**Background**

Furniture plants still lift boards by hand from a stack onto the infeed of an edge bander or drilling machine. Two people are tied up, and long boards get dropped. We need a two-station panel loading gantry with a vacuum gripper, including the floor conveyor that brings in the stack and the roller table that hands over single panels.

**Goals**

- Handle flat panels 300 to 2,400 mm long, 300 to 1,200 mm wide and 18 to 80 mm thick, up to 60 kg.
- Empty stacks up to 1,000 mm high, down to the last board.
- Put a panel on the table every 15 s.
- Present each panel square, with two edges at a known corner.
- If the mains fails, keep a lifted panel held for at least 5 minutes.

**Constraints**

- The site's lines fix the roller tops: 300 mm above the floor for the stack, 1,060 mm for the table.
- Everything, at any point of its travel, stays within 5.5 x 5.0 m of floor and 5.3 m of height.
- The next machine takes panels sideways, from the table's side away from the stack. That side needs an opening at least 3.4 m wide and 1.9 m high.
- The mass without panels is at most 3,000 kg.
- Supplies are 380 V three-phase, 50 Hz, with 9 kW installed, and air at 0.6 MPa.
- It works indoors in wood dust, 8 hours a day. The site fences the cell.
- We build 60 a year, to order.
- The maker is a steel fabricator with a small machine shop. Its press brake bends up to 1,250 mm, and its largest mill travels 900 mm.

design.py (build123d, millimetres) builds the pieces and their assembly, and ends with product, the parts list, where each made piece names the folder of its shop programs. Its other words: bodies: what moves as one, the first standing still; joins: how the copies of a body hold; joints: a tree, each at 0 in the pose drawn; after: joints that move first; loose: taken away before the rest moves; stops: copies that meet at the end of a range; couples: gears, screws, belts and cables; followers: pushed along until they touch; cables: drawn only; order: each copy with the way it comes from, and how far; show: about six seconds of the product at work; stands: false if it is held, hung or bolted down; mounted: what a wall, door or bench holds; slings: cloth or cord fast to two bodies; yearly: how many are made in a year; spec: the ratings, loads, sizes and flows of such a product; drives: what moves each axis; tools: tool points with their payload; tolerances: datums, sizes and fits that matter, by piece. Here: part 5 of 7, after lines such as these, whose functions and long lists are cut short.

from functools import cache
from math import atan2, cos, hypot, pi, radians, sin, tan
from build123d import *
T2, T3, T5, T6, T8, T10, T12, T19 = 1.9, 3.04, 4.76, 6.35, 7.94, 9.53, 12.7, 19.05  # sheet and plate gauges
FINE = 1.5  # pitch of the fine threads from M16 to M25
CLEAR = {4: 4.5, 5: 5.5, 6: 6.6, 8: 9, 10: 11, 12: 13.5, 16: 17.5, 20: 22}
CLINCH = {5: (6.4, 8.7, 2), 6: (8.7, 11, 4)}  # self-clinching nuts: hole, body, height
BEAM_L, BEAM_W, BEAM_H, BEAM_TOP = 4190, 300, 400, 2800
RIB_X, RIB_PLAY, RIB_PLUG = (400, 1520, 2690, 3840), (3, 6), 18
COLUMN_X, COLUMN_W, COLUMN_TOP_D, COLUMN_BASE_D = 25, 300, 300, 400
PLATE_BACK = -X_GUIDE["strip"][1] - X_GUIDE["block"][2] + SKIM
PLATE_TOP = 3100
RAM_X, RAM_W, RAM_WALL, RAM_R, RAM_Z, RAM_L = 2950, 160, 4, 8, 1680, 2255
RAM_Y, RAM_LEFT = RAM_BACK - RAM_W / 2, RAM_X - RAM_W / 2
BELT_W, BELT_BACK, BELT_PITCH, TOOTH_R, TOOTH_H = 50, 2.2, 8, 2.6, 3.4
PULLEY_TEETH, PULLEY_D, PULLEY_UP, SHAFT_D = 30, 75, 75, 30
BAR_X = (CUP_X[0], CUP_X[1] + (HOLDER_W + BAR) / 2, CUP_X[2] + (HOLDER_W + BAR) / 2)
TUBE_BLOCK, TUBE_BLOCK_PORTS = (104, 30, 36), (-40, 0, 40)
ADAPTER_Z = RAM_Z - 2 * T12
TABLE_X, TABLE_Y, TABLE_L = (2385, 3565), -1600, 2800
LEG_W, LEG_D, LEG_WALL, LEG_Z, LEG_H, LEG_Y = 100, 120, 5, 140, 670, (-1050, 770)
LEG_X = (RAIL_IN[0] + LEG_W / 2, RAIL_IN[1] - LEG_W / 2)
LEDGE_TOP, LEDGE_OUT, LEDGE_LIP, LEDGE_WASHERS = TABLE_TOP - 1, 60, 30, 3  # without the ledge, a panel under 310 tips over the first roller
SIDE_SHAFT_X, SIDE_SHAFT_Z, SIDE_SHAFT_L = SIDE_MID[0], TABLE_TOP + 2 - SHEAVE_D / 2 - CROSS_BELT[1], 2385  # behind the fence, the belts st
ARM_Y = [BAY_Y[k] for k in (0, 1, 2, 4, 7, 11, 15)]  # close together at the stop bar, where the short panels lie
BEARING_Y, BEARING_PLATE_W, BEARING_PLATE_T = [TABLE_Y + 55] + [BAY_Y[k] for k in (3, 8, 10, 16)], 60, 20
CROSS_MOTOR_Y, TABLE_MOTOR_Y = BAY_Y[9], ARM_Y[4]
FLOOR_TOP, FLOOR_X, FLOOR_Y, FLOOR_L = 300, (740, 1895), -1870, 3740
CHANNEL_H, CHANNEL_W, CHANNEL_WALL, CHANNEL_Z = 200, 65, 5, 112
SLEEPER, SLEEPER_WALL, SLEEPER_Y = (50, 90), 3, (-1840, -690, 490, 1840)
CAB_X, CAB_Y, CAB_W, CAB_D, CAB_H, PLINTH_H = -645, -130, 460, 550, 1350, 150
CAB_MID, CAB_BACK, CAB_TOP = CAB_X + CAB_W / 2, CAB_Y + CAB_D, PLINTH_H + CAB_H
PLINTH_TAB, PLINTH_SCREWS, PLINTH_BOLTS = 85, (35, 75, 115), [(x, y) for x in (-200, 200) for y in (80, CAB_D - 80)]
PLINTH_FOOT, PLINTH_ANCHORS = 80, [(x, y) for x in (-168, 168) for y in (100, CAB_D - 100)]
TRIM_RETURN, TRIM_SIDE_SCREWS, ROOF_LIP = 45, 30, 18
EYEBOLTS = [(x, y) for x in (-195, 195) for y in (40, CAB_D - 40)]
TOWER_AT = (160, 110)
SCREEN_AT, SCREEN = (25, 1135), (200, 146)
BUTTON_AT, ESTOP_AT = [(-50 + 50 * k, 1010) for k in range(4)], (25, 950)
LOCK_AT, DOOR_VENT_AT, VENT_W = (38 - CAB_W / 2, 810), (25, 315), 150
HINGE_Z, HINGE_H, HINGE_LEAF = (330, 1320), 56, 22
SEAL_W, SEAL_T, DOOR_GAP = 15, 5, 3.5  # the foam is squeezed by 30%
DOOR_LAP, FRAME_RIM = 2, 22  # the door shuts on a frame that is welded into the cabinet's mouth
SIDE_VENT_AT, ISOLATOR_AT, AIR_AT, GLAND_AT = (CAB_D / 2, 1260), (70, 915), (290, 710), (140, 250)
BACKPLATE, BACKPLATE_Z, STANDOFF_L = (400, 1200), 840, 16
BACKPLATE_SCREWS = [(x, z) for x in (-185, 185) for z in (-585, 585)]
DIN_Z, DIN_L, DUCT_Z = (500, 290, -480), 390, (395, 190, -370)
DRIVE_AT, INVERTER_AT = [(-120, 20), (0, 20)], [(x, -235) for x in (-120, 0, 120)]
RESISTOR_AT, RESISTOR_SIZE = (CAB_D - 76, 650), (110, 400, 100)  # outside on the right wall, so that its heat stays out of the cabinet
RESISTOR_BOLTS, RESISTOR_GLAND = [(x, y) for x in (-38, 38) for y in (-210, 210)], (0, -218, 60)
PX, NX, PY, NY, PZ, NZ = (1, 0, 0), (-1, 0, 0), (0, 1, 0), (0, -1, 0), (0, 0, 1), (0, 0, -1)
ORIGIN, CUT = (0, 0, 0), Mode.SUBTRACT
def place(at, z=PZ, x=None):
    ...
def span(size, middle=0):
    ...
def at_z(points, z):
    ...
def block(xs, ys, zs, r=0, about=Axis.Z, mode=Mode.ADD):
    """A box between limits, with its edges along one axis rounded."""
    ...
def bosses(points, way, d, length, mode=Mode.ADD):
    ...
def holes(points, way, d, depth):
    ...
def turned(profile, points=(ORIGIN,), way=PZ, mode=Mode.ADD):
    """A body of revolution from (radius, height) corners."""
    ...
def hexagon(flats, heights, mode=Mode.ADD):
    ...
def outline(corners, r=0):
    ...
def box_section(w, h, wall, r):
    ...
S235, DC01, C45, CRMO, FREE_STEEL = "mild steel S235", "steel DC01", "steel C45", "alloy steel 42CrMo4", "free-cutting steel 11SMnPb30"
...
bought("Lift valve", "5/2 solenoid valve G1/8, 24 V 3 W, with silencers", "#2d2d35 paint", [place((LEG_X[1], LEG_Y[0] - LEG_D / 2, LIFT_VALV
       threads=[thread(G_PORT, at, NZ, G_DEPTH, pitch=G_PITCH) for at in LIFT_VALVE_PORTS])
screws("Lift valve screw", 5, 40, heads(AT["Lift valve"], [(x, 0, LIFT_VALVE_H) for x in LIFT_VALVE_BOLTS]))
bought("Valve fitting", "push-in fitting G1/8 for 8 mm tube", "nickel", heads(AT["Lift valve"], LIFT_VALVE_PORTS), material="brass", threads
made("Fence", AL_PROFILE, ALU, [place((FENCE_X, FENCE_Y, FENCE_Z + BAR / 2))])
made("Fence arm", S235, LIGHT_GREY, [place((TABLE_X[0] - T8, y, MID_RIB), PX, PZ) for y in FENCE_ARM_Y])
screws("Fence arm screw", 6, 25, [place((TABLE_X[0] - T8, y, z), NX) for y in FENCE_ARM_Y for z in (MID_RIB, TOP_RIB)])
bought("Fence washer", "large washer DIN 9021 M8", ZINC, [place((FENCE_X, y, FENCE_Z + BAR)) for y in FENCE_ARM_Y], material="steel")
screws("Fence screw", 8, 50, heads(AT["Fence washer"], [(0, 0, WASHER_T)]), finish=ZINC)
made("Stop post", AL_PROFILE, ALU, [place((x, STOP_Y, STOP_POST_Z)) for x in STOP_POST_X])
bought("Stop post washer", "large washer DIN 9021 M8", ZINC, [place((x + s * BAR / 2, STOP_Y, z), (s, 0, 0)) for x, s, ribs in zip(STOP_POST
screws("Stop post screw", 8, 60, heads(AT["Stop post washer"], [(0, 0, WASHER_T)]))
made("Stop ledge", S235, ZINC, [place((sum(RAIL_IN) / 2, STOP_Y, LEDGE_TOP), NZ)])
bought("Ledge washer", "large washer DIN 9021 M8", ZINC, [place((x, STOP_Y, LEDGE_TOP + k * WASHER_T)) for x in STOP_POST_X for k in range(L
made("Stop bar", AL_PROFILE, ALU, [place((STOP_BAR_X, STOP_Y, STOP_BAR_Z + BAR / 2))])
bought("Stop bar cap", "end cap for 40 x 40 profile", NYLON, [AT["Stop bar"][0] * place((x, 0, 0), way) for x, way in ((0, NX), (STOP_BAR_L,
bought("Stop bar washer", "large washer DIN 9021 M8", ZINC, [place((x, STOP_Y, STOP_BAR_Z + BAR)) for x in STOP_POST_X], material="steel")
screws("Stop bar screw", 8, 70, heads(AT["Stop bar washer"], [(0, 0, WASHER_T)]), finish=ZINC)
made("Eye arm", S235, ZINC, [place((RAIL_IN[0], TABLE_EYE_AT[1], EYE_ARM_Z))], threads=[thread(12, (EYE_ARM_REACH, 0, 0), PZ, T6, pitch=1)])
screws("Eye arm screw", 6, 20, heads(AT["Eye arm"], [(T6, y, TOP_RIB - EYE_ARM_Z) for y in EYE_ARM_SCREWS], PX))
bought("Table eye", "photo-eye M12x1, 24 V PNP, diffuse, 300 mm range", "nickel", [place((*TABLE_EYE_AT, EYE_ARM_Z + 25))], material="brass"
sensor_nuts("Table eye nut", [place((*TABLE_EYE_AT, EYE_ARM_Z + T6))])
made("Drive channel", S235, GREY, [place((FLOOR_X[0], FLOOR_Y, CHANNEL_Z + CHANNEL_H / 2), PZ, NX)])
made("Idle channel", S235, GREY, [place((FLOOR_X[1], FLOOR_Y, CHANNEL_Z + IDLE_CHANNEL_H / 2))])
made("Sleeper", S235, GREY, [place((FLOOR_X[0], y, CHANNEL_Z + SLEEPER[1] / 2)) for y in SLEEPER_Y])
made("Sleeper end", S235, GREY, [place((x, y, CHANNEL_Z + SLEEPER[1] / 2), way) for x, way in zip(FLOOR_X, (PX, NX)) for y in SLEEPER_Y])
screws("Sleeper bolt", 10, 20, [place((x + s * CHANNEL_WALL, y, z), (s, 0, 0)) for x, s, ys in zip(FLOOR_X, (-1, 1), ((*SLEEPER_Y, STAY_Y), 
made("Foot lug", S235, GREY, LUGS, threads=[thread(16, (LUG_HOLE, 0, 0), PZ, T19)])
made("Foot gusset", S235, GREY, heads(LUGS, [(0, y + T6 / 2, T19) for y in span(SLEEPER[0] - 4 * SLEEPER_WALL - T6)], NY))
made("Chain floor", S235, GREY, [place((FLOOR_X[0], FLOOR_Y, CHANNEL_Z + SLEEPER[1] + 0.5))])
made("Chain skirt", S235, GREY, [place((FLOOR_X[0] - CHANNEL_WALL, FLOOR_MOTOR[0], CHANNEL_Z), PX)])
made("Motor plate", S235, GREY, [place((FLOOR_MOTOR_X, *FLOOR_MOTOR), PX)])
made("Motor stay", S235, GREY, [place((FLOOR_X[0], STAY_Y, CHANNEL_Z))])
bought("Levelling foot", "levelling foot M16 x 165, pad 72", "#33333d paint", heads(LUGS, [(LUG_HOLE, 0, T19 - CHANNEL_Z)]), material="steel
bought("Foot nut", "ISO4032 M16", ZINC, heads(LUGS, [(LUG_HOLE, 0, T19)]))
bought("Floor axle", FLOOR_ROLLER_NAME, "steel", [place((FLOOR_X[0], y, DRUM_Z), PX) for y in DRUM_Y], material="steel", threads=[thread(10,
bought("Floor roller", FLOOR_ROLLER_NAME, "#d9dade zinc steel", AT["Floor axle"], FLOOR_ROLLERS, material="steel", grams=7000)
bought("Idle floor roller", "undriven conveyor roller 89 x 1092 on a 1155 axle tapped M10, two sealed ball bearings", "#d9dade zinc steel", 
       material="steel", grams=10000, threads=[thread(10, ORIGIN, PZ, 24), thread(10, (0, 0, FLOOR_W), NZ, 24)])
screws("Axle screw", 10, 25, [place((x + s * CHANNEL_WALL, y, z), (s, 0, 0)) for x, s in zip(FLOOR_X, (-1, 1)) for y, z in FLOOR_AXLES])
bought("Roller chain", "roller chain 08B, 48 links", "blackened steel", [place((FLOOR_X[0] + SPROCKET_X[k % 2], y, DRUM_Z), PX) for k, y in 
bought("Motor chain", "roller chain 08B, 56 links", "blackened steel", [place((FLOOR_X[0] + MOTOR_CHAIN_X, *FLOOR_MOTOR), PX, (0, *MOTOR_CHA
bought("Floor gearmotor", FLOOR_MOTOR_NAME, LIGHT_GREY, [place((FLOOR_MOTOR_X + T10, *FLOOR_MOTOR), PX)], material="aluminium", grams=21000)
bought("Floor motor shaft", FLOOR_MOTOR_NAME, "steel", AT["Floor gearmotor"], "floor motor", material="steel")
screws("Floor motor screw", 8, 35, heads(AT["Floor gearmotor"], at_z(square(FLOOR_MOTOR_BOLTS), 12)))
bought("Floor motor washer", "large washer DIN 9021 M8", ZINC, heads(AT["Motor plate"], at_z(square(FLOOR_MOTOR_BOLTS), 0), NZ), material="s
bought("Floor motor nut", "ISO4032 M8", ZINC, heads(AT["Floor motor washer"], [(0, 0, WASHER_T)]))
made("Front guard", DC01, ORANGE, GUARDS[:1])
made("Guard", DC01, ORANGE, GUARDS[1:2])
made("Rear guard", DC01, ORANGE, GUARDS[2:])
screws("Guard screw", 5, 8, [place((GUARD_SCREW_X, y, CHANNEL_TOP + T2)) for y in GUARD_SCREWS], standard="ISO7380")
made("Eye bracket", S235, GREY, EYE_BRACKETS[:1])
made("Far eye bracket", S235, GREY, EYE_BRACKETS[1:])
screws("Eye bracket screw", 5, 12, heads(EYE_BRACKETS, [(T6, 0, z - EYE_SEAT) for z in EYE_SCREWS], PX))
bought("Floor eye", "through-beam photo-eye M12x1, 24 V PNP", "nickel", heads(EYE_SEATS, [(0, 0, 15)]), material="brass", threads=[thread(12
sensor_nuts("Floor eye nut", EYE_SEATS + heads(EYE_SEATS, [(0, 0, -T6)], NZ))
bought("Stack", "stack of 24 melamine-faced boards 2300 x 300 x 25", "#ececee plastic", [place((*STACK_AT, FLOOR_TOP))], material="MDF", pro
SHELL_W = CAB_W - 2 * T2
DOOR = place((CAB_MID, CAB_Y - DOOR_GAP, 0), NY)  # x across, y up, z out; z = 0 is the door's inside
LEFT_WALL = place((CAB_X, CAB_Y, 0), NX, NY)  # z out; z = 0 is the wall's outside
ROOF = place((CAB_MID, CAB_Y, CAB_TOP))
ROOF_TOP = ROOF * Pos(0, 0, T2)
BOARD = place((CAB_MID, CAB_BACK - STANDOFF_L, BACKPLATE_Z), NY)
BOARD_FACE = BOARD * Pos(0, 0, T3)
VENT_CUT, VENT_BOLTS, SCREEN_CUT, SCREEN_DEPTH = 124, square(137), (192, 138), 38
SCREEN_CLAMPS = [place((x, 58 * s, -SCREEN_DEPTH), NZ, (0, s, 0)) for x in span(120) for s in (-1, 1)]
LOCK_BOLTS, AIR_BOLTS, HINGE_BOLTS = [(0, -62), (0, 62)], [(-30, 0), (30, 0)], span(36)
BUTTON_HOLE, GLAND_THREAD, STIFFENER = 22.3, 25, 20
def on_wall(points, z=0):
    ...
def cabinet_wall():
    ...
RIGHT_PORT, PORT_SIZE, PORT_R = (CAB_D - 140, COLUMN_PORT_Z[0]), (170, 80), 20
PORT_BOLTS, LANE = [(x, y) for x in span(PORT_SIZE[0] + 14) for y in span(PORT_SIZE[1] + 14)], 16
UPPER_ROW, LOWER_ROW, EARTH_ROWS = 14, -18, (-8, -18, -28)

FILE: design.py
ENTRIES = ([(lane, UPPER_ROW, d) for lane, d in enumerate((9, 8, 12, 7, 11, 7, 11, 8))] + [(lane, LOWER_ROW, d) for lane, d in enumerate((10, 7, 8, 4, 4, 10, 10), 1)]
           + [(0, row, 5) for row in EARTH_ROWS])


@cache
def make_cable_entry():
    """A split frame with a rubber insert that seals and grips each line; z = 0 lies on the wall, and x runs toward the back."""
    with BuildPart() as p:
        block(span(PORT_SIZE[0] + 30), span(PORT_SIZE[1] + 30), (0, 16), 8)
        block(span(PORT_SIZE[0] - 20), span(PORT_SIZE[1] - 4), (14, 16), 4, mode=CUT)
        for lane, row, d in ENTRIES:
            holes([(LANE * (lane - 3), row, 0)], PZ, d + 0.4, 14)
        holes(at_z(PORT_BOLTS, 0), PZ, 5, 12)
    return p.part


@cache
def make_right_wall():
    with BuildPart() as p:
        cabinet_wall()
        block(span(PORT_SIZE[0], -RIGHT_PORT[0]), span(PORT_SIZE[1], RIGHT_PORT[1]), (-T2, 0), PORT_R, mode=CUT)
        holes(on_wall(around([RIGHT_PORT], PORT_BOLTS)), NZ, CLEAR[5], T2)
        holes(on_wall([(HINGE_LEAF, z + v) for z in HINGE_Z for v in HINGE_BOLTS] + around([RESISTOR_AT], RESISTOR_BOLTS)), NZ, CLINCH[5][0], T2)
    return p.part


@cache
def make_door():
    # A flat sheet without folded edges, because the brake is shorter than the door
    with BuildPart() as p:
        with BuildSketch():
            with Locations((0, PLINTH_H - DOOR_LAP)):
                RectangleRounded(CAB_W + 2 * DOOR_LAP, CAB_H + 2 * DOOR_LAP, 4, align=(Align.CENTER, Align.MIN))
            with Locations(SCREEN_AT):
                RectangleRounded(*SCREEN_CUT, 3, mode=CUT)
            with Locations(DOOR_VENT_AT):
                RectangleRounded(VENT_CUT, VENT_CUT, 4, mode=CUT)
        extrude(amount=T3)
        holes(at_z([*BUTTON_AT, ESTOP_AT, LOCK_AT], 0), PZ, BUTTON_HOLE, T3)
        holes(at_z(around([DOOR_VENT_AT], VENT_BOLTS) + around([LOCK_AT], LOCK_BOLTS), 0), PZ, CLEAR[5], T3)
    return p.part


@cache
def make_door_seal():
    wide, high, middle = SHELL_W - 4, CAB_H - 2 * T2 - 4, PLINTH_H + CAB_H / 2
    with BuildPart() as p:
        block(span(wide), span(high, middle), (-SEAL_T, 0), 4)
        block(span(wide - 2 * SEAL_W), span(high - 2 * SEAL_W, middle), (-SEAL_T, 0), mode=CUT)
    return p.part


@cache
def make_door_stiffener():
    """Keeps each long edge of the door on its seal."""
    with BuildPart() as p:
        extrude(box_section(STIFFENER, STIFFENER, 2, 4), CAB_H - 60)
    return p.part


@cache
def make_door_hinge():
    """One leaf is screwed to the right wall, x = 0; the other is welded to the door's edge, so that nothing shows on its face."""
    with BuildPart() as p:
        block((0, 3), (0, HINGE_LEAF + 10), span(HINGE_H))
        block((DOOR_LAP, 6), (-DOOR_GAP - T3, -DOOR_GAP + 1), span(HINGE_H))
        bosses([(6.5, -1, -HINGE_H / 2)], PZ, 8, HINGE_H)
        holes([(0, HINGE_LEAF, z) for z in HINGE_BOLTS], PX, CLEAR[5], 3)
    return p.part


@cache
def make_door_lock():
    with BuildPart() as p:
        block(span(32), span(165), (0, 12), 12)
        block(span(20), (-60, 40), (12, 22), 8)
        bosses([(0, 58, 12)], PZ, 18, 6)
        bosses([ORIGIN], NZ, 22, 24)
        holes(at_z(LOCK_BOLTS, 0), PZ, 5, 10)
        holes([(0, 0, -24)], PZ, 5, 10)
    return p.part


@cache
def make_lock_cam():
    with BuildPart() as p:
        block((-32, 10), span(20), (0, 3), 6)
        holes([ORIGIN], PZ, CLEAR[5], 3)
    return p.part


@cache
def make_lock_keeper():
    with BuildPart() as p:
        block((0, 20), span(60), (0, 5))
    return p.part


@cache
def make_screen():
    with BuildPart() as p:
        block(*map(span, SCREEN), (0, 7), 6)
        block(span(155), span(88, 4), (6, 7), mode=CUT)
        block(span(SCREEN_CUT[0] - 2), span(SCREEN_CUT[1] - 2), (-SCREEN_DEPTH, 0), 4)
        holes([at.position for at in SCREEN_CLAMPS], PZ, 4, 8)
    return p.part


@cache
def make_screen_clamp():
    """Screwed to the screen's back, it presses its foot on the door."""
    with BuildPart() as p:
        block((-6, 18), span(16), (0, 2))
        block((14, 18), span(16), (T3 - SCREEN_DEPTH, 0))
        holes([ORIGIN], PZ, CLEAR[4], 2)
    return p.part


@cache
def make_filter_fan():
    with BuildPart() as p:
        block(span(VENT_W), span(VENT_W), (0, 11), 5)
        with Locations((0, 0, 11)):
            with GridLocations(1, 12, 1, 10):
                Box(116, 6, 10, mode=CUT)
        block(span(VENT_CUT - 2), span(VENT_CUT - 2), (-45, 0), 5)
        holes([(0, 0, -45)], PZ, 114, 52)
        holes(at_z(VENT_BOLTS, 0), PZ, 5, 9)
    return p.part


def panel_mount(head):
    """A 22 mm operator: its head on z = 0, and its threaded barrel behind."""
    turned([(0, -32), (9, -32), (9, -16), (11, -16), (11, 0), *head])


@cache
def make_button():
    with BuildPart() as p:
        panel_mount([(14.5, 0), (14.5, 9), (11, 11), (11, 14), (0, 14)])
    return p.part


@cache
def make_selector():
    with BuildPart() as p:
        panel_mount([(14.5, 0), (14.5, 9), (11, 11), (0, 11)])
        block(span(24), span(7), (11, 26), 3)
    return p.part


@cache
def make_emergency_stop():
    with BuildPart() as p:
        panel_mount([(24, 0), (24, 2), (14, 2), (14, 18), (20, 20), (20, 28), (12, 34), (0, 35)])
    return p.part


@cache
def make_isolator():
    with BuildPart() as p:
        panel_mount([(24, 0), (24, 24), (0, 24)])
        block(span(66), span(66), (0, 8), 6)
        block(span(12), span(56), (24, 38), 4)
    return p.part


@cache
def make_gland():
    with BuildPart() as p:
        turned([(9, -12), (GLAND_THREAD / 2, -12), (GLAND_THREAD / 2, 0), (15, 0), (15, 22), (11, 28), (9, 28)])
        hexagon(32, (0, 6))
        holes([(0, 0, -12)], PZ, 18, 40)
    return p.part


@cache
def make_signal_tower():
    with BuildPart() as p:
        tiers = [c for z in (205, 243, 281) for c in ((25, z), (25, z + 34), (23, z + 34), (23, z + 38))]
        panel_mount([(32, 0), (32, 6), (14, 18), (9, 18), (9, 170), (25, 182), *tiers, (0, 323)])
    return p.part


@cache
def make_eye_bolt():
    with BuildPart() as p:
        turned([(0, -17), (5, -17), (5, 0), (12.5, 0), (10, 9), (0, 9)])
        with Locations(place((0, 0, 24), PY)):
            Torus(17.5, 5)
    return p.part


@cache
def make_air_unit():
    """Shut-off valve, filter regulator and gauge on a wall plate."""
    with BuildPart() as p:
        block(span(100), span(40), (0, 10), 4)
        block(span(170), span(44), (10, 60), 5, Axis.X)
        turned([(0, -125), (10, -125), (20, -110), (20, 0), (17, 22), (17, 70), (0, 70)], [(20, 0, 36)], PY)
        turned([(0, -95), (8, -95), (17, -84), (17, 0), (0, 0)], [(64, 0, 36)], PY)
        turned([(0, 0), (12, 0), (12, 30), (19, 32), (19, 58), (0, 58)], [(-52, 0, 36)], PY)
        bosses([(20, 0, 60)], PZ, 42, 20)
        holes(at_z(AIR_BOLTS, 0), PZ, 5, 10)
    return p.part


STANDOFF_D, EYE_WASHER = 8.7, (30, 10.5, 2.5)
DRIVE_SIZE, INVERTER_SIZE = (90, 250, 200), (75, 150, 145)


def ears(size):
    return [(0, y) for y in span(size[1] + 20)]

BOARD_SCREWS = around(DRIVE_AT, ears(DRIVE_SIZE)) + around(INVERTER_AT, ears(INVERTER_SIZE))
RAIL_SCREWS = [(x, z) for z in DIN_Z for x in span(DIN_L - 20)]
WIRE_DUCT_SCREWS = [(x, z) for z in DUCT_Z for x in span(DIN_L - 80)]


@cache
def make_backplate():
    with BuildPart() as p:
        with BuildSketch():
            RectangleRounded(*BACKPLATE, 5)
        extrude(amount=T3)
        holes(at_z(BACKPLATE_SCREWS, 0), PZ, CLEAR[6], T3)
        holes(at_z(BOARD_SCREWS + RAIL_SCREWS + WIRE_DUCT_SCREWS, 0), PZ, CLINCH[5][0], T3)
    return p.part


@cache
def make_power_unit(w, h, d):
    """A drive or inverter: finned case, two mounting ears and a terminal block."""
    with BuildPart() as p:
        block(span(w), span(h), (0, d), 3)
        block(span(w - 20), span(h + 38), (0, 2), 4)
        with Locations((0, 0, 0.3 * d)):
            with GridLocations(w, 16, 2, h // 20):
                Box(6, 6, 0.4 * d, mode=CUT)
        block(span(w - 30), (12 - h / 2, 50 - h / 2), (d, d + 12))
        holes(at_z(ears((w, h)), 0), PZ, CLEAR[5], 2)
    return p.part


@cache
def make_brake_resistor():
    """A wound tube in a slotted guard, with a closed terminal box and its gland at the foot."""
    (w, h, d), wall, terminals = RESISTOR_SIZE, 1, 50
    with BuildPart() as p:
        block(span(w), span(h), (0, d))
        block(span(w), span(h + 38), (0, 2), 4)
        block(span(w - 2 * wall), (terminals - h / 2, h / 2 - wall), (2, d - wall), mode=CUT)
        with Locations((0, terminals / 2, d / 2)):
            with GridLocations(1, 20, 1, 16):
                Box(w, 6, d - 30, mode=CUT)
        bosses([(0, terminals - h / 2, d / 2)], PY, 50, h - terminals)
        bosses([RESISTOR_GLAND], PY, 18, 18)
        holes(at_z(RESISTOR_BOLTS, 0), PZ, CLEAR[5], 2)
    return p.part


@cache
def make_din_rail():
    """EN 60715, 35 x 7.5."""
    half = [(13.5, 0), (13.5, 6.5), (17.5, 6.5), (17.5, 7.5), (12.5, 7.5), (12.5, 1)]
    with BuildPart() as p:
        extrude(Plane.YZ * outline(half + [(-y, z) for y, z in reversed(half)]), DIN_L / 2, both=True)
        holes([(x, 0, 0) for x in span(DIN_L - 20)], PZ, CLEAR[5], 1)
    return p.part


@cache
def make_rail_module(w, h, d, poles):
    """A module whose two catches snap over the EN 60715 rail."""
    with BuildPart() as p:
        block(span(w), span(h), (7.5, 0.7 * d))
        block(span(w), span(45), (0.7 * d, d))
        for s in (-1, 1):
            block(span(w), (s * 16, s * 21), (7.5, 24), mode=CUT)
            extrude(Plane.YZ * outline([(s * y, z) for y, z in ((17.5, 24), (17.5, 6.5), (17, 6.5), (17.8, 4), (19, 4), (19, 24))]), min(w, 24) / 2 - 2, both=True)
        holes([(w * ((k + 0.5) / poles - 0.5), y, 0.7 * d) for k in range(poles) for y in span(h - 20)], NZ, 6, 6)
    return p.part


@cache
def make_wire_duct():
    with BuildPart() as p:
        block(span(DIN_L), span(40), (0, 60))
        block(span(DIN_L), span(36), (2, 60), mode=CUT)
        with Locations((0, 0, 40)):
            with GridLocations(25, 1, DIN_L // 25, 1):
                Box(12, 40, 40, mode=CUT)
        holes([(x, 0, 0) for x in span(DIN_L - 80)], PZ, CLEAR[5], 2)
    return p.part


MODULES = {  # name: rail, x, size with poles, what it is
    "PLC": (0, -92, (170, 100, 80, 8), "PLC with two motion axes and fieldbus, 24 V 12 W"),
    "Safety relay": (0, 20, (45, 100, 110, 3), "two-channel safety relay with monitored reset, instant contacts and contacts delayed 0.6 s, 24 V"),
    "Power supply": (0, 85, (65, 125, 115, 3), "power supply 380 V to 24 V 10 A"),
    "Pump starter": (0, 150, (45, 97, 97, 3), "motor starter 380 V 2.2 kW with its own breaker and overload relay"),
    "Breakers": (1, -112, (126, 90, 72, 7), "circuit breakers: three-pole C32 main, three-pole C4 for the supply, single-pole C10 for the 24 V rail"),
    "Contactor": (2, 152, (55, 85, 95, 3), "safety contactor 32 A, coil 24 V"),
    "Branch breakers": (1, 66, (216, 90, 72, 12), "four three-pole circuit breakers: C10 for X, C16 for Z, C6 for the table's two inverters, C6 for the floor conveyor's"),
    "Terminals": (2, -28, (300, 70, 50, 24), "terminal strip, 24 ways with earth"),
}
BARREL = [thread(22, ORIGIN, NZ, 16, True, 1)]
DOOR_FACE = DOOR * Pos(0, 0, T3)
made("Plinth side", DC01, BLACK, [place((CAB_X + T2, CAB_Y + CAB_D / 2, 0), PX), place((CAB_X + CAB_W - T2, CAB_Y + CAB_D / 2, 0), NX, NY)])
made("Plinth trim", DC01, BLACK, [place((CAB_MID, CAB_Y, 0), PY, NX), place((CAB_MID, CAB_BACK, 0), NY)])
bought("Plinth anchor", "M12 wedge anchor with nut and washer", ZINC, [place((CAB_MID + x, CAB_Y + y, 0)) for x, y in PLINTH_ANCHORS], material="steel")
TRIM_HEADS = [place((s * (CAB_W / 2 - PLINTH_TAB + 15), z, 0), NZ) for s in (-1, 1) for z in PLINTH_SCREWS] + [place((s * CAB_W / 2, z, TRIM_SIDE_SCREWS), (s, 0, 0)) for s in (-1, 1) for z in PLINTH_SCREWS]

screws("Trim screw", 5, 8, [trim * head for trim in AT["Plinth trim"] for head in TRIM_HEADS], standard="ISO7380", finish=ZINC)
bought("Trim nut", "CLINCH M5", ZINC, heads(AT["Trim screw"], [(0, 0, -T2 - T3)], NZ))
made("Cabinet shell", DC01, LIGHT_GREY, [place((CAB_MID, CAB_BACK, PLINTH_H), NY)])
made("Left wall", DC01, LIGHT_GREY, [LEFT_WALL])
made("Right wall", DC01, LIGHT_GREY, [LEFT_WALL * Pos(0, 0, T2 - CAB_W)])
made("Door frame", DC01, LIGHT_GREY, [place((CAB_MID, CAB_Y + T3, PLINTH_H + CAB_H / 2), NY)])
made("Roof cap", DC01, LIGHT_GREY, [ROOF_TOP * place(ORIGIN, NZ)])
bought("Cable grommet", "split cable entry frame 200 x 110, IP54, with a strain-relieving grommet for each of 18 lines", NYLON, [place((CAB_X + CAB_W, CAB_Y + RIGHT_PORT[0], RIGHT_PORT[1]), PX)],
       material="PA6", grams=220, threads=threads(5, at_z(PORT_BOLTS, 0), PZ, 12))
screws("Entry screw", 5, 10, heads(AT["Cable grommet"], at_z(PORT_BOLTS, -T2), NZ))
screws("Plinth bolt", 6, 10, [place((CAB_MID + x, CAB_Y + y, PLINTH_H + T2)) for x, y in PLINTH_BOLTS])
bought("Plinth nut", "CLINCH M6", ZINC, heads(AT["Plinth bolt"], [(0, 0, -T2 - T3)], NZ))
made("Door", DC01, WHITE, [DOOR])
made("Door stiffener", S235, WHITE, heads([DOOR], [(x, PLINTH_H + 30, -STIFFENER / 2) for x in (LOCK_AT[0] + 45, CAB_W / 2 - 70)], PY))
bought("Door seal", "self-adhesive EPDM foam strip 15 x 5", "black foam", [DOOR], material="foam")
bought("Door hinge", "cabinet hinge, 180 degrees, with one leaf to weld and one for M5 screws", WHITE, [place((CAB_X + CAB_W, CAB_Y, z)) for z in HINGE_Z], material="steel")
screws("Hinge wall screw", 5, 8, heads(AT["Door hinge"], [(3, HINGE_LEAF, z) for z in HINGE_BOLTS], PX), standard="ISO7380", finish=ZINC)
bought("Hinge nut", "CLINCH M5", ZINC, heads(AT["Door hinge"], [(-T2, HINGE_LEAF, z) for z in HINGE_BOLTS], NX))
bought("Door lock", "swing-handle cabinet lock", NYLON, heads([DOOR_FACE], at_z([LOCK_AT], 0)), material="PA6", threads=threads(5, at_z(LOCK_BOLTS, 0) + [(0, 0, -24)], PZ, 10))
bought("Lock cam", "cam for cabinet lock", ZINC, heads(AT["Door lock"], [(0, 0, -27)]), material="steel")
screws("Cam screw", 5, 12, heads(AT["Lock cam"], [ORIGIN], NZ))
made("Lock keeper", S235, LIGHT_GREY, heads([DOOR_FACE], [(T2 - CAB_W / 2, LOCK_AT[1], -24)]))
bought("Screen", "7 inch touch screen 24 V 8 W, for a 192 x 138 cut-out", "#101016 plastic", heads([DOOR_FACE], at_z([SCREEN_AT], 0)), material="PC", grams=800,
       threads=threads(4, [at.position for at in SCREEN_CLAMPS], PZ, 8))
bought("Screen clamp", "panel clamp for touch screen", ZINC, [AT["Screen"][0] * at for at in SCREEN_CLAMPS], material="steel")
screws("Screen screw", 4, 8, heads(AT["Screen clamp"], [(0, 0, 2)]))
VENT_THREADS = threads(5, at_z(VENT_BOLTS, 0), PZ, 9)
bought("Door fan", "filter fan 24 V 12 W, 100 m3/h, 150 x 150 for a 124 cut-out", "#cfcfd4 plastic", heads([DOOR_FACE], at_z([DOOR_VENT_AT], 0)), material="ABS", threads=VENT_THREADS)
bought("Wall vent", "outlet filter 150 x 150 for a 124 cut-out", "#62627a plastic", heads([LEFT_WALL], on_wall([SIDE_VENT_AT])), material="ABS", threads=VENT_THREADS)
screws("Door screw", 5, 10, heads([DOOR], at_z(around([DOOR_VENT_AT], VENT_BOLTS) + around([LOCK_AT], LOCK_BOLTS), 0), NZ))
bought("Air unit", "air service unit G1/4, 0.8 MPa: shut-off valve, filter regulator, gauge and pressure switch", "#c4c4ca paint", heads([LEFT_WALL], on_wall([AIR_AT])), material="aluminium", grams=1100,
       threads=threads(5, at_z(AIR_BOLTS, 0), PZ, 10))
screws("Wall screw", 5, 10, heads([LEFT_WALL], on_wall(around([SIDE_VENT_AT], VENT_BOLTS) + around([AIR_AT], AIR_BOLTS), -T2), NZ))
bought("Selector", "selector switch 22 mm, 24 V, hand and automatic", "#17171f plastic", heads([DOOR_FACE], at_z(BUTTON_AT[:1], 0)), material="PC", threads=BARREL)
bought("Green button", "push button 22 mm, 24 V, green, two contacts for reset and start", "#1f8a5a plastic", heads([DOOR_FACE], at_z(BUTTON_AT[2:3], 0)), material="PC", threads=BARREL)
bought("Red button", "push button 22 mm, 24 V, red", "#b3202a plastic", heads([DOOR_FACE], at_z(BUTTON_AT[1::2], 0)), material="PC", threads=BARREL)
bought("Emergency stop", "emergency stop 22 mm, two normally closed contacts", "#c8261e plastic", heads([DOOR_FACE], at_z([ESTOP_AT], 0)), material="PC", threads=BARREL)
bought("Isolator", "main isolator 380 V 32 A, 22 mm mount", "#d2491c plastic", heads([LEFT_WALL], on_wall([ISOLATOR_AT])), material="PC", threads=BARREL)
bought("Mains gland", "cable gland M25x1.5 with strain relief, for 13 to 18 mm", NYLON, heads([LEFT_WALL], on_wall([GLAND_AT])), material="PA6", threads=[thread(GLAND_THREAD, ORIGIN, NZ, 12, True, FINE)])
bought("Gland nut", "lock nut M25x1.5", NYLON, heads([LEFT_WALL], on_wall([GLAND_AT], -T2), NZ), material="PA6", threads=[thread(GLAND_THREAD, ORIGIN, PZ, 7, pitch=FINE)])
bought("Signal tower", "signal tower 24 V, three lamps", "#f0d9c8 plastic", heads([ROOF_TOP], at_z([TOWER_AT], 0)), material="PC", threads=BARREL)
RING = dict(material="PA6", threads=[thread(22, ORIGIN, PZ, 7, pitch=1)])
bought("Door ring", "fixing ring M22x1", NYLON, heads([DOOR], at_z([*BUTTON_AT, ESTOP_AT], 0), NZ), **RING)
bought("Wall ring", "fixing ring M22x1", NYLON, heads([LEFT_WALL], on_wall([ISOLATOR_AT], -T2), NZ) + heads([ROOF], at_z([TOWER_AT], -T2), NZ), **RING)
bought("Eye bolt", "lifting eye bolt DIN 580 M10", ZINC, heads([ROOF_TOP], at_z(EYEBOLTS, 0)), material="steel", threads=[thread(10, ORIGIN, NZ, 17, True)])
bought("Eye washer", "large washer DIN 9021 M10", ZINC, heads([ROOF], at_z(EYEBOLTS, -T2), NZ), material="steel")
bought("Eye nut", "ISO4032 M10", ZINC, heads(AT["Eye washer"], [(0, 0, EYE_WASHER[2])]))
bought("Standoff", f"STANDOFF M6x{STANDOFF_L}", ZINC, heads([BOARD], at_z(BACKPLATE_SCREWS, -STANDOFF_L)))
made("Backplate", "galvanised steel DX51D", ZINC, [BOARD])
screws("Backplate screw", 6, 12, heads([BOARD_FACE], at_z(BACKPLATE_SCREWS, 0)))
bought("X drive", "servo drive 380 V 2 kW, 18 A peak, with safe torque off and brake output", "#2d2d35 plastic", heads([BOARD_FACE], at_z(DRIVE_AT[:1], 0)), material="PC", grams=2700)
bought("Z drive", "servo drive 380 V 3 kW, 27 A peak, with safe torque off and brake output", "#2d2d35 plastic", heads([BOARD_FACE], at_z(DRIVE_AT[1:], 0)), material="PC", grams=2900)
bought("Inverter", "inverter 380 V 0.75 kW with safe torque off", "#3b3b45 plastic", heads([BOARD_FACE], at_z(INVERTER_AT, 0)), material="PC", grams=1200)
bought("Brake resistor", "braking resistor 50 ohm 1000 W with thermal switch, in a finger-safe steel guard", ZINC, [place((CAB_X + CAB_W, CAB_Y + RESISTOR_AT[0], RESISTOR_AT[1]), PX)], material="steel", grams=2200)
screws("Resistor screw", 5, 8, heads(AT["Brake resistor"], at_z(RESISTOR_BOLTS, 2)), finish=ZINC)
bought("Resistor nut", "CLINCH M5", ZINC, heads(AT["Brake resistor"], at_z(RESISTOR_BOLTS, -T2), NZ))
bought("DIN rail", f"mounting rail EN 60715 35 x 7.5 x {DIN_L}", ZINC, heads([BOARD_FACE], [(0, z, 0) for z in DIN_Z]), material="steel")
bought("Wire duct", f"slotted wire duct 40 x 60 x {DIN_L}", "#b9b9c0 plastic", heads([BOARD_FACE], [(0, z, 0) for z in DUCT_Z]), material="PVC")
bought("Board nut", "CLINCH M5", ZINC, heads([BOARD], at_z(BOARD_SCREWS + WIRE_DUCT_SCREWS + RAIL_SCREWS, 0), NZ))
screws("Board screw", 5, 8, heads([BOARD_FACE], at_z(BOARD_SCREWS + WIRE_DUCT_SCREWS, 2) + at_z(RAIL_SCREWS, 1)))
for module, (rail, x, size, what) in MODULES.items():
    bought(module, what, "#d5d5d9 plastic", heads([BOARD_FACE], [(x, DIN_Z[rail], 0)]), material="PC", grams=round(size[0] * size[1] * size[2] / 1500))


# ================================================================ protective earth: a stud on each metal frame
STUD_FOOT, STUD_L, LUG_T, LUG_END = 1, 12, 0.8, (22, 0, 2.5)
EARTH_POINTS = {  # the copy that carries the stud: its place, with x toward the lead, and its body
    "Cabinet shell-1": (place((CAB_MID - 120, CAB_BACK - 90, PLINTH_H + T2), PZ, NY), "frame"),
    "Door-1": (DOOR * place((100, 560, 0), NZ, PY), "frame"),
    "Column foot-1": (place((COLUMN_MID, COLUMN_BASE_D + 70, T19), PZ, PY), "frame"),
    "Drive channel-1": (place((FLOOR_X[0] - CHANNEL_WALL, 900, CHANNEL_Z + 70), NX, PY), "frame"),
    "Table leg-3": (place((LEG_X[0] - 20, LEG_Y[1] + LEG_D / 2, 330), PY, NZ), "frame"),
    "Carriage plate-1": (place((2565, PLATE_BACK, PLATE_TOP - 60), PY, PZ), "carriage"),
    "Adapter cheek-2": (place((RAM_X + CHEEK_X + T8, RAM_Y, ADAPTER_Z - 110), PX, NZ), "ram"),
}


@cache
def make_earth_stud():
    with BuildPart() as p:
        turned([(0, 0), (7, 0), (7, STUD_FOOT), (3, STUD_FOOT), (3, STUD_L - 0.6), (2.4, STUD_L), (0, STUD_L)])
    return p.part


@cache
def make_earth_lug():
    with BuildPart() as p:
        bosses([ORIGIN], PZ, 12, LUG_T)
        block((0, 14), span(5), (0, LUG_T))
        bosses([LUG_END], NX, 5, 10)
        holes([ORIGIN], PZ, 6.4, LUG_T)
    return p.part


STUDS, STUD_BODIES = zip(*EARTH_POINTS.values())
bought("Earth stud", "earthing weld stud M6x12 with 14 mm flange", "steel", STUDS, STUD_BODIES, material="steel", threads=[thread(6, (0, 0, STUD_FOOT), PZ, STUD_L - STUD_FOOT, True)])
bought("Earth lug", "ring cable lug M6 for 6 mm2", ZINC, heads(STUDS, [(0, 0, STUD_FOOT)]), STUD_BODIES, material="copper")
bought("Earth nut", "ISO4032 M6", ZINC, heads(STUDS, [(0, 0, STUD_FOOT + LUG_T)]), STUD_BODIES)

# ================================================================ joins and order of assembly
def each(name, *numbers):
    return [f"{name}-{k}" for k in numbers or range(1, len(AT[name]) + 1)]


def join(kind, these, those):
    """Pairs two lists of copies; the shorter one's copies each take an equal share of the longer."""
    these, those = (each(c) if isinstance(c, str) else c for c in (these, those))
    count = max(len(these), len(those))
    return [[these[k * len(these) // count], those[k * len(those) // count], kind] for k in range(count)]


def put(copies, way=None, travel=100):
    step = {"put": each(copies) if isinstance(copies, str) else copies}
    return [step | {"from": list(way), "travel": travel} if way else step]


def fit(copies, travel=None, sign=1):
    """Puts copies in along their own z axes, as screws go in: one step for each direction."""
    ways = {}
    for copy in each(copies) if isinstance(copies, str) else copies:
        name, _, k = copy.rpartition("-")
        ways.setdefault(tuple(round(sign * v, 4) + 0 for v in AT[name][int(k) - 1].z_axis.direction), []).append(copy)
    return [step for way, found in ways.items() for step in put(found, way, travel or SCREWS[name][2] + 5)]


def fit_sideways(name, ways, copies=None):
    """For screws with little room over their heads: each comes in from outside its pattern, along the axes that ways keeps."""
    steps, middle = [], sum((at.position for at in AT[name]), Vector()) / len(AT[name])
    for copy in copies or each(name):
        at = AT[name][each(name).index(copy)]
        out = Vector(*(v * keep for v, keep in zip(at.position - middle, ways))).normalized()
        steps.append({"put": [copy], "path": [list(at.z_axis.direction * (SCREWS[name][2] + 2)), list(out * 700)]})
    return steps


def aside(name, steps, way=None, travel=300):
    return [{"group": name, "steps": steps}] + put(["@" + name], way, travel)


def laid(copies, how):
    return [{"put": each(copies) if isinstance(copies, str) else copies, "in_place": how}]


def stud(host):
    return each("Earth stud", list(EARTH_POINTS).index(host) + 1)


def chained(lists):
    return [item for items in lists for item in items]


COLUMN_PLATES = each("Column side") + each("Column front") + each("Column back")
# Screws on the carriage, ram, gripper, pump and gearmotors are set with thread locker, and threads that carry air or vacuum with sealant.
JOINS = (  # welds are MAG fillets; the ribs are plug-welded, the sheet is stitched, and the earth studs are stud-welded and masked
    join("weld", COLUMN_PLATES, "Column foot") + join("weld", COLUMN_PLATES, "Head plate") + join("weld", "Column side", "Column front") + join("weld", "Column side", "Column back")
    + join("weld", "Column gusset", each("Column side", 2)) + join("weld", "Column gusset", "Head plate")
    + join("weld", "Side column", "Side foot") + join("weld", "Side column", "Column flange")
    + join("weld", "Beam post", "Side beam") + join("weld", "Beam post", "Post flange") + join("weld", "Beam post", each("Pump seat") + each("Post cap"))
    + join("weld", "Saddle plate", "Side beam") + join("weld", "Saddle gusset", "Side beam") + join("weld", "Saddle gusset", "Saddle plate")
    + chained(join("weld", name, "Main beam") for name in ("Beam rib", "Beam cap", "Beam pad", "X rail seat", "X belt anchor"))
    + join("snap", "Left trunking lid", "Left trunking") + join("snap", "Right trunking lid", "Right trunking") + join("press", "Ram stop dowel", "Ram stop")
    + join("press", "Beam dowel", "Beam pad") + join("weld", "Buffer rib", "Buffer bracket") + join("weld", "Chain arm", "Carriage plate")
    + join("press", "Chain nut", each("Chain tray", 2) + each("Chain shelf")) + join("weld", "Earth stud", list(EARTH_POINTS))
    + chained(join("weld", name, "Ram") for name in ("Ram cap", "Ram flange", "Z rail seat", "Ram catch", "Cable duct", "Chain pad", "Z belt anchor")) + join("glue", "Glide strip", "Ram")
    + join("glue", "Ball socket", each("Left cover") + each("Right cover")) + join("snap", "Ball socket", "Ball stud")
    + join("press", "X bearing outer", "X idler") + join("press", "Z bearing outer", "Z idler")
    + join("weld", "Adapter cheek", "Adapter plate") + join("weld", "Adapter cheek", "Adapter web") + join("weld", "Adapter web", "Adapter plate") + join("press", "Adapter dowel", "Ram flange")
    + join("glue", "Gallery plug", "Vacuum bar") + join("press", "Vacuum bar cap", "Vacuum bar")
    + join("press", "Bar cap", "Cup bar") + join("press", "Cross bar cap", "Cross bar") + join("press", "Spine cap", "Spine")
    + join("weld", "Table leg", "Table beam") + join("weld", "Foot tube", "Foot plate") + join("press", "Side cap", "Drive side") + join("press", "Low side cap", "Idle side") + join("press", "Stop bar cap", "Stop bar")
    + join("press", "Shaft bearing outer", "Bearing plate") + join("glue", "Shaft bearing inner", "Side shaft") + join("press", "Arm bush", "Arm head") + join("press", "Lift bar plug", "Lift bar")
    + chained(join("weld", name, 2 * each("Sleeper")) for name in ("Sleeper end", "Foot lug", "Foot gusset")) + join("weld", "Foot gusset", "Foot lug")
    + join("weld", "Motor plate", each("Sleeper", len(SLEEPER_Y))) + join("weld", "Motor stay", "Motor plate") + join("weld", each("Chain skirt") + each("Chain floor"), "Drive channel")
    + join("weld", each("Door stiffener") + each("Door hinge"), "Door") + join("press", each("Hinge nut") + each("Resistor nut"), "Right wall") + join("glue", "Door seal", "Door") + join("press", "Board nut", "Backplate") + join("press", "Plinth nut", "Plinth side")
    + join("press", "Trim nut", each("Plinth side", 2, 1, 2, 1, 1, 2, 1, 2)) + join("weld", "Door frame", each("Left wall") + each("Right wall") + each("Cabinet shell"))
    + join("weld", each("Left wall") + each("Right wall"), "Cabinet shell") + join("weld", "Lock keeper", "Left wall") + join("press", "Standoff", "Cabinet shell")
    + chained(join("snap", module, each("DIN rail", rail + 1)) for module, (rail, *_) in MODULES.items())
)


def drive_steps(axis, out):
    """out: the way that the shaft and the idler pins point."""
    back = [-v for v in out]
    idlers = chained(aside(f"{axis} idler {k}", put(each(f"{axis} idler", k)) + chained(
        put(each(f"{axis} bearing inner", n) + each(f"{axis} bearing outer", n), way, 30) for n, way in ((2 * k - 1, out), (2 * k, back))), out, 80) for k in (1, 2))
    return (put(f"{axis} idler pin", out, 30) + fit(f"{axis} pin bolt") + put(chained(each(f"{axis} {name}") for name in ("reducer", "reducer shaft", "reducer input")), back, 200) + fit(f"{axis} reducer screw")
            + put(f"{axis} key", PZ, 20) + put(f"{axis} pulley", out, 100) + fit(f"{axis} pulley screw") + idlers + put(f"{axis} pin washer", out, 20) + fit(f"{axis} pin screw")
            + put(chained(each(f"{axis} {name}") for name in ("motor", "motor fan", "motor shaft")), PZ, 80) + fit_sideways(f"{axis} motor screw", (1, 0, 0)) + fit(f"{axis} hub screw", 60))


def belt_steps(axis):
    slid = lambda name: chained(put(each(name, k), tuple(round(v) for v in at.x_axis.direction), 30) for k, at in enumerate(AT[f"{axis} belt anchor"], 1))
    return (fit(f"{axis} tension screw") + slid(f"{axis} tension nut") + slid(f"{axis} belt shoe") + laid(each(f"{axis} belt") + each(f"{axis} belt wrap"), "threaded") + fit(f"{axis} belt clamp", 20) + fit(f"{axis} clamp screw"))


def guide_steps(axis, off, along, travel, pairs):
    return put(f"{axis} rail", off, 60) + fit(f"{axis} rail screw") + chained(put(each(f"{axis} block", *pair), along, travel) for pair in pairs)


def belt_arm_steps(k):
    count = len(AT["Arm screw"]) // len(ARMS)
    tail = aside(f"arm tail {k}", put(each("Arm tail", k)) + put(each("Tail stud", k) + each("Tail pulley", k), PY, 40), NY, 50)
    return (put(each("Belt arm", k)) + put(each("Arm head", k) + each("Arm lug", k), PY, 20) + put(each("Arm bush", k), PY, 20) + tail
            + fit(each("Arm screw", *range(count * (k - 1) + 1, count * k + 1))))


def side_shaft_steps():
    """Bearing plates, pulleys, arms and the collar slide on from the rear end, the foremost first."""
    off = lambda y: BEARING_Y[0] + SIDE_SHAFT_L + 60 - y
    parts = [(y, put(each("Belt pulley", k), PY, off(y)) + fit(each("Belt pulley screw", k))) for k, y in enumerate(SHEAVE_Y, 1)]
    parts += [(y + 1, aside(f"belt arm {k}", belt_arm_steps(k), PY, off(y))) for k, y in enumerate(ARM_Y, 1)]
    parts += [(y, aside(f"bearing plate {k}", put(each("Bearing plate", k)) + put(each("Shaft bearing outer", k) + each("Shaft bearing inner", k), NY, 30), PY, off(y))) for k, y in enumerate(BEARING_Y, 1)]
    parts += [(ARM_Y[-1] + 2, put("Shaft collar", PY, off(ARM_Y[-1])) + fit("Collar screw"))]
    return put("Side shaft") + chained(steps for _, steps in sorted(parts, key=lambda part: part[0]))


def cover(name, *sockets):
    return aside(name.lower(), put(name) + put(each("Ball socket", *sockets), PY, 200), NY, 250)


def cross_bar(k):
    """With its three carriers; the tube block brings the last two screws."""
    rows, bolts = range(len(BAR_X) * (k - 1) + 1, len(BAR_X) * k + 1), len(AT["Carrier screw"]) // 2
    steps = put(each("Cross bar", k)) + fit(each("Row carrier", *rows), 20) + fit(each("Clamp plate", *rows), 20, -1) + fit(each("Carrier screw", *range(bolts * (k - 1) + 1, bolts * k + 1)), 100)
    return aside(f"cross bar {k}", steps, PZ, 100)


def tube_block(k):
    fittings = [n + len(TUBE_BLOCK_PORTS) * (k - 1 + side) for side in (0, 2) for n in range(1, len(TUBE_BLOCK_PORTS) + 1)]
    return aside(f"tube block {k}", put(each("Tube block", k)) + fit(each("Block fitting", *fittings), 15), (0, 2 * k - 3, 0), 100)


def earthing(*numbers):
    return fit(each("Earth lug", *numbers), 15) + fit(each("Earth nut", *numbers), 15)


def plinth_side(k, inward):
    """Its clinch nuts come in from the tray's open side."""
    nuts = [(f"{name}-{n}", at) for name in ("Trim nut", "Plinth nut") for n, at in enumerate(AT[name], 1) if (at.position.X < CAB_MID) == (k == 1)]
    steps = [{"put": [copy], "path": [list(at.z_axis.direction * 5), list(Vector(inward) * 100)]} for copy, at in nuts]
    return aside(f"plinth side {k}", put(each("Plinth side", k)) + steps, PY)


def sleeper(k):
    """A cross member with its end plates and feet; the last one carries the motor's plate."""
    sides = (k, k + len(SLEEPER_Y))
    steps = (put(each("Sleeper", k)) + fit(each("Sleeper end", *sides), 20, -1) + put(each("Foot lug", *sides), NZ) + put(each("Foot gusset", *(2 * n - m for n in sides for m in (0, 1))), NZ)
             + (put("Motor plate", NY) + put("Motor stay", NX) if k == len(SLEEPER_Y) else []))
    return aside(f"sleeper {k}", steps, NZ)


def manifold(k):
    """The valve is screwed in on the bench, where its coil can swing."""
    return aside(f"manifold {k}", put(each("Manifold", k)) + fit(each("Zone valve", k), 15), PZ, 100)


def leg_frame(k):
    legs, bolts = (2 * k - 1, 2 * k), range(2 * len(FOOT_SCREWS) * (k - 1) + 1, 2 * len(FOOT_SCREWS) * k + 1)
    feet = chained(aside(f"table foot {n}", put(each("Foot plate", n)) + put(each("Foot tube", n), PZ), NZ, 220) for n in legs)
    return put(each("Table beam", k)) + put(each("Table leg", legs[0]), NX) + put(each("Table leg", legs[1]), PX) + (put(stud("Table leg-3"), PY) if k == 2 else []) + feet + fit(each("Foot washer", *bolts), 10) + fit(each("Foot screw", *bolts))


FRONT_COLUMN = (put("Column foot") + put("Column side", PZ) + put("Column front", NY) + put("Column back", PY) + put("Head plate", PZ) + put("Column gusset", PX)
                + put(stud("Column foot-1"), PZ) + put("Column grommet", PY, 20))
SIDE_BEAM = (put("Side beam") + put(each("Beam post", 1), NY) + put(each("Beam post", 2), PY) + put("Post flange", NZ) + put(each("Pump seat") + each("Post cap"), PZ)
             + put("Saddle plate", PZ) + put("Saddle gusset", NX))
MAIN_BEAM = (put("Main beam") + chained(put(each("Beam rib", k), NX, RIB_X[k - 1] + 50) for k in (2, 1)) + chained(put(each("Beam rib", k), PX, BEAM_L - RIB_X[k - 1] + 50) for k in (3, 4))
             + put(each("Beam cap", 1), NX) + put(each("Beam cap", 2), PX) + put("Beam pad", NZ) + put("X rail seat", NY) + put("X belt anchor", PZ)
             + fit("Pump grommet", 20))
RAM = (put("Ram") + put("Ram flange", NZ) + put("Ram cap", PZ) + put("Z rail seat", PY) + put("Ram catch", PY) + put("Cable duct", NX) + put("Z belt anchor", NX) + put("Chain pad", NX) + put("Glide strip", NX)
       + put("Adapter dowel", NZ, 40) + guide_steps("Z", PY, PZ, 1350, [(1, 3), (2, 4)]))
CARRIAGE = (put("Carriage plate") + put("Chain arm", PY) + put(stud("Carriage plate-1"), PY) + aside("ram stop", put("Ram stop") + fit("Ram stop dowel", 30, -1), NY, 30) + fit("Ram stop screw") + fit("Striker", 20) + fit("Striker screw")
            + fit("Bumper", 20) + put("Z limit switch", PY, 50) + put("X limit switch", NY, 70)
            + fit("Switch nut", 30) + drive_steps("X", PY) + drive_steps("Z", NY) + aside("ram", RAM, NY) + fit("Z block screw"))
ADAPTER = put("Adapter plate") + put("Adapter cheek", NZ) + put("Adapter web", NY) + put(stud("Adapter cheek-2"), PX) + put("Gripper box", NY) + fit("Gripper box screw")
GRIPPER = (put("Vacuum bar") + cross_bar(1) + cross_bar(2) + put("Cup bar", NZ) + fit("Vacuum bar screw", 150) + fit("Cup bar screw", 150) + tube_block(1) + tube_block(2) + fit("Tube block screw")
           + put("Spine", PZ) + fit("Slot plate", 15) + fit("Cross bar screw")
           + put("Cup holder", NX, 20) + fit("Holder screw") + put("Probe holder", PX, 20) + fit("Probe screw") + put(each("Panel probe") + each("Probe pin"), NZ, 100) + put("Probe nut", PZ, 40)
           + put(each("Short stem") + each("Short stem rod"), NZ, 30) + put(each("Long stem") + each("Long stem rod"), NZ, 80) + put("Cup", NZ, 20)
           + fit("Gallery plug", 20) + fit("Vacuum bar cap", 20) + fit("Bar cap", 20) + fit("Cross bar cap", 20) + fit("Spine cap", 20)
           + chained(manifold(k) for k in range(1, len(MANIFOLDS) + 1)) + fit("Manifold screw") + fit(each("Zone valve")[-1:], 15)
           + fit("Push fitting", 15) + fit("Port plug", 15) + fit("Vacuum switch", 15) + put("Line filter", PZ) + fit("Filter screw"))
TABLE_DRIVES = (put(each("Bridge stud") + each("Bridge pulley"), PX, 120) + put("Motor mount", PX) + fit("Mount screw")
                + put(each("Table gearmotor") + each("Table motor shaft"), PZ, 300) + put(each("Cross gearmotor") + each("Cross motor shaft"), PY, 100) + fit("Table motor washer", 10) + fit("Table motor screw")
                + put(each("Belt pulley")[-1:], NY, 60) + fit(each("Belt pulley screw")[-1:])
                + put("Lift bracket", NX) + fit("Lift bracket screw") + put(each("Lift cylinder") + each("Lift rod"), NZ, 300) + fit("Lift cylinder screw")
                + put("Lift valve", NY) + fit("Lift valve screw") + fit("Valve fitting", 15))
TABLE = (put("Drive side") + aside("front legs", leg_frame(1), PX) + aside("rear legs", leg_frame(2), PX) + put("Idle side", PX) + fit("Leg screw", 130)
         + put("Table box", PY) + fit("Table box screw") + put("Eye arm", PX) + fit("Eye arm screw") + put("Table eye", PZ, 80) + put("Table eye nut", PZ, 30) + TABLE_DRIVES
         + put("Roller post", PZ) + put("Roller bracket", PZ) + fit("Bracket screw", 60) + fit("Roller post screw", 130)
         + put(each("Table axle") + each("Table roller"), PZ, 100) + laid(each("Roller belt") + each("Bridge belt"), "threaded") + fit("Table axle screw")
         + aside("cross feed", side_shaft_steps(), PZ) + fit("Bearing plate screw") + put("Lift bar", NY, TABLE_L) + fit("Lift bar screw") + fit("Lift bar plug", 20) + laid(each("Cross belt") + each("Cross drive belt"), "opened")
         + put("Stop post", PZ) + fit("Stop post washer", 10) + fit("Stop post screw") + put("Stop ledge", PZ) + chained(fit(each("Ledge washer", k, k + LEDGE_WASHERS), 10) for k in range(1, LEDGE_WASHERS + 1)) + put("Stop bar", PZ) + fit("Stop bar washer", 10) + fit("Stop bar screw")
         + put("Fence arm", NX) + fit("Fence arm screw") + put("Fence", PZ) + fit("Fence washer", 10) + fit("Fence screw") + fit("Side cap", 20) + fit("Low side cap", 20) + fit("Stop bar cap", 20))
FLOOR = (put("Drive channel") + put("Chain skirt", NZ) + put("Chain floor", PX) + put(stud("Drive channel-1"), NX)
         + chained(sleeper(k) for k in range(1, len(SLEEPER_Y) + 1)) + put("Idle channel", PX) + fit("Sleeper bolt") + put("Levelling foot", NZ) + put("Foot nut", PZ)
         + put(each("Floor gearmotor") + each("Floor motor shaft"), PX) + fit_sideways("Floor motor screw", (0, 1, 1)) + fit("Floor motor washer", 16) + fit("Floor motor nut", 16)
         + put(each("Floor axle") + each("Floor roller") + each("Idle floor roller"), PZ, 150) + fit("Axle screw")
         + laid(each("Roller chain") + each("Motor chain"), "opened") + chained(put(name, PZ, 150) for name in ("Front guard", "Guard", "Rear guard")) + fit("Guard screw")
         + put("Eye bracket", NX) + put("Far eye bracket", PX) + fit("Eye bracket screw") + fit("Floor eye", 40, -1) + fit(each("Floor eye nut", 1, 2), 20) + fit(each("Floor eye nut", 3, 4), 40))
BACKPLATE_STEPS = (put("Backplate") + fit("Board nut", 10) + put(chained(map(each, ("X drive", "Z drive", "Inverter", "DIN rail", "Wire duct"))), NY) + fit("Board screw")
                   + put(chained(map(each, MODULES)), NY))
DOOR_STEPS = (put("Door") + put("Door hinge", PX) + put(each("Door stiffener") + stud("Door-1"), PY) + put("Door seal", PY)
              + put(chained(map(each, ("Door lock", "Screen", "Door fan", "Selector", "Green button", "Red button", "Emergency stop"))), NY) + fit("Door screw") + fit("Door ring", 40)
              + put("Screen clamp", PY, 50) + fit("Screen screw") + put("Lock cam", PY) + fit("Cam screw") + earthing(2))
SHELL = put("Cabinet shell") + put("Left wall", NX) + aside("right wall", put("Right wall") + fit(each("Hinge nut") + each("Resistor nut"), 10), PX, 100) + put("Lock keeper", PX) + put("Door frame", NY) + put("Standoff", PY, 30) + put(stud("Cabinet shell-1"), PZ)
PLINTH = put(each("Plinth trim", 1)) + plinth_side(1, PX) + plinth_side(2, NX) + put(each("Plinth trim", 2), PY) + fit("Trim screw")
EYE_WASHERS = [{"put": each("Eye washer", *pair), "path": [[0, 0, -40], [inward, 0, 0], [0, -CAB_D - 50, 0]]} for pair, inward in (((1, 2), 40), ((3, 4), -40))]
CABINET = (aside("plinth", PLINTH, PZ) + put("Plinth anchor", PZ, 50) + aside("cabinet shell", SHELL + put("Brake resistor", PX) + fit("Resistor screw"), PZ) + fit("Plinth bolt")
           + aside("backplate", BACKPLATE_STEPS, NY, 500) + fit("Backplate screw")
           + put("Roof cap", PZ) + put(each("Eye bolt") + each("Signal tower"), PZ) + EYE_WASHERS + fit("Eye nut", 30)
           + put(chained(map(each, ("Wall vent", "Air unit", "Isolator", "Mains gland"))), NX) + [{"put": each("Wall screw"), "path": [[60, 0, 0], [0, -CAB_D, 0]]}] + fit("Wall ring", 40) + fit("Gland nut", 30)
           + earthing(1) + put("Cable grommet", PX, 20) + fit("Entry screw")
           + [{"group": "door", "steps": DOOR_STEPS}, {"put": ["@door"], "path": [[20, 0, 0], [0, -200, 0]]}] + fit("Hinge wall screw"))
# The columns stand loose until both beams are bolted on; the frame is then levelled, anchored and dowelled.
ORDER = (
    aside("front column", FRONT_COLUMN)
    + chained(aside(f"side column {k}", put(each("Side foot", k)) + put(each("Side column", k), PZ) + put(each("Column flange", k), PZ), PZ) for k in (1, 2))
    + aside("side beam", SIDE_BEAM, PZ) + fit("Post bolt") + aside("main beam", MAIN_BEAM, PZ) + fit_sideways("Beam bolt", (1, 0, 0), each("Beam bolt")[:4]) + fit(each("Beam bolt")[4:])
    + put("Floor anchor", PZ) + put("Beam dowel", NZ, 50)
    + guide_steps("X", NY, NX, 3300, [(2, 4), (1, 3)]) + put("Rail stop", NY) + fit("Rail stop screw") + put("Cam rail", NY) + fit("Cam rail screw") + put("Switch dog", NY) + fit("Dog screw")
    + chained(aside(f"buffer bracket {k}", put(each("Buffer bracket", k)) + put(each("Buffer rib", k), NY), NY) for k in (1, 2)) + fit("Buffer screw") + fit("Buffer", 30) + fit("Buffer nut", 20)
    + put(each("Chain tray", 1, 3), PY) + aside("chain tray", put(each("Chain tray", 2)) + fit(each("Chain nut", 1, 2), 10), PY) + fit("Tray screw")
    + put(each("Left trunking") + each("Right trunking"), PY) + fit("Trunking washer", 10) + fit("Trunking screw") + put(each("Left trunking lid") + each("Right trunking lid"), PY) + put("Chain box", PY) + fit("Chain box screw")
    + aside("carriage", CARRIAGE, NY, 700) + fit("X block washer", 10) + fit("X block screw") + belt_steps("X") + belt_steps("Z")
    + aside("adapter", ADAPTER, NZ, 60) + fit("Adapter bolt") + aside("gripper", GRIPPER, NZ, 200) + fit("Cheek screw")
    + aside("chain shelf", put("Chain shelf") + fit(each("Chain nut", 3, 4), 10) + put("Carriage box", PZ) + fit("Carriage box screw"), PZ, 60) + fit("Shelf screw")
    + put("X chain", PZ, 200) + fit("X chain screw") + put("Z chain", NY, 200) + fit("Z chain screw")
    + put("Cover post", NY, 30) + fit("Ball stud", 20) + cover("Left cover", 1, 2, 3) + cover("Right cover", 4, 5, 6)
    + put("Hose nipple", PZ, 30) + put("Vacuum pump", PZ) + fit("Pump screw")
    + [{"group": "table", "steps": TABLE}, {"put": ["@table"], "path": [[0, -3300, 0]]}]
    + aside("floor conveyor", FLOOR, NY, 3800) + CABINET + earthing(*range(3, len(STUDS) + 1)) + put("Stack", PZ)
    + [{"put": each("Panel"), "from": list(PY), "travel": 2900}]
)


# ================================================================ joints
def spot(location):
    return list(location.position)


def hinge(name, on, location, body=None):
    return {"name": name, "type": "hinge", "on": on, "moves": body or name, "at": spot(location), "axis": [round(v, 6) + 0 for v in location.z_axis.direction]}


def omega_joints(axis, motor, wheel, idlers):
    return [hinge(f"{axis} pulley", "carriage", wheel), hinge(f"{axis} rotor", "carriage", motor), *(hinge(f"{axis} idler {k}", "carriage", at) for k, at in enumerate(idlers, 1))]


def omega_couples(axis, ratio):
    # The motor turns the pulley, whose teeth walk along the fixed belt, 240 a turn, while the idlers only run on its back.
    return [
        *({"follows": f"{axis} idler {k}", "drive": axis, "between": [f"{axis} idler-{k}", f"{axis} belt-1"], "friction": True} for k in (1, 2)),
        {"follows": f"{axis} pulley", "drive": f"{axis} idler 1", "between": [f"{axis} pulley-1", f"{axis} idler-1"], "belt": f"{axis} belt wrap-1", "crossed": True},
        {"follows": f"{axis} rotor", "drive": f"{axis} pulley", "ratio": ratio, "between": [f"{axis} reducer input-1", f"{axis} reducer shaft-1"], "unit": True},
    ]

def roller_couples():
    """From the motor's pulley, each belt hands the drive on to the next wheel, toward both ends of the table."""
    couples = []
    for k, pair in enumerate(zip(TRAIN, TRAIN[1:])):
        follower, driver = pair if pair[0][0] < TABLE_MOTOR_Y else pair[::-1]
        belt = TRAIN_BELTS[k][0]
        number = [name for name, _ in TRAIN_BELTS[:k + 1]].count(belt)
        couples.append((abs(follower[0] - TABLE_MOTOR_Y), {"follows": follower[2], "drive": driver[2], "between": [follower[3], driver[3]], "belt": f"{belt}-{number}"}))
    return [couple for _, couple in sorted(couples, key=lambda entry: entry[0])]


def cross_couples():
    on_shaft, on_motor = each("Belt pulley")[-2:]
    return [{"follows": "side shaft", "drive": "cross drive", "between": [on_shaft, on_motor], "belt": "Cross drive belt-1"},
            *({"follows": tail, "drive": "side shaft", "between": [f"Tail pulley-{k}", f"Belt pulley-{k}"], "belt": f"Cross belt-{k}"} for k, tail in enumerate(TAILS, 1))]


def belt_pull(motor_torque, ratio):
    """Newtons in the belt, after the reducer's 95%."""
    return round(motor_torque * ratio * 0.95 / (PULLEY_TEETH * BELT_PITCH / 2000 / pi), -1)


BODIES = {"frame": []}

for piece, owners in BODY.items():
    for copy, owner in zip(each(piece), owners):
        BODIES.setdefault(owner, []).append(copy)


# ================================================================ cables and hoses
SHEATH, MOTOR_SHEATH, AIR_TUBE, CLEAR_HOSE, EARTH = "black rubber", "#d9731a rubber", "#2f6fc0 plastic", "#e4e4e8 plastic", "#9bb52a plastic"
HOSE_D, LEAD_D, WIRING_OUT = 25, 4, 290


def point_on(name, point=ORIGIN, k=1):
    return tuple((AT[name][k - 1] * Pos(*point)).position)


def run(body, r, *corners):
    """Straights through the corners, joined by bends of radius r where the straights leave room for it."""
    corners = [Vector(*c) for c in corners]
    legs = [b - a for a, b in zip(corners, corners[1:])]
    points = [(corners[0], legs[0])]
    for k, (before, after) in enumerate(zip(legs, legs[1:]), 1):
        room = min(before.length / (1 if k == 1 else 2), after.length / (1 if k == len(legs) - 1 else 2))
        back = min(room, r * tan(radians(before.get_angle(after)) / 2))
        points += [(corners[k] - before.normalized() * back, before), (corners[k] + after.normalized() * back, after)]
    points.append((corners[-1], legs[-1]))
    kept = points[:1] + [b for a, b in zip(points, points[1:]) if (b[0] - a[0]).length > 1]
    return [[body, [round(v, 1) for v in at], [round(v, 3) + 0 for v in way.normalized()]] for at, way in kept]


def cable(d, finish, *runs):
    return {"d": d, "finish": finish, "through": chained(runs)}


def lead(d, body, *corners, finish=SHEATH):
    return cable(d, finish, run(body, 5 * d, *corners))


def in_x_chain(y):
    return [(X_CHAIN_AT[0] + u, y, X_CHAIN_AT[1] + v) for u, v in (X_PINS[k] for k in (1, *range(9, 15), 15))]
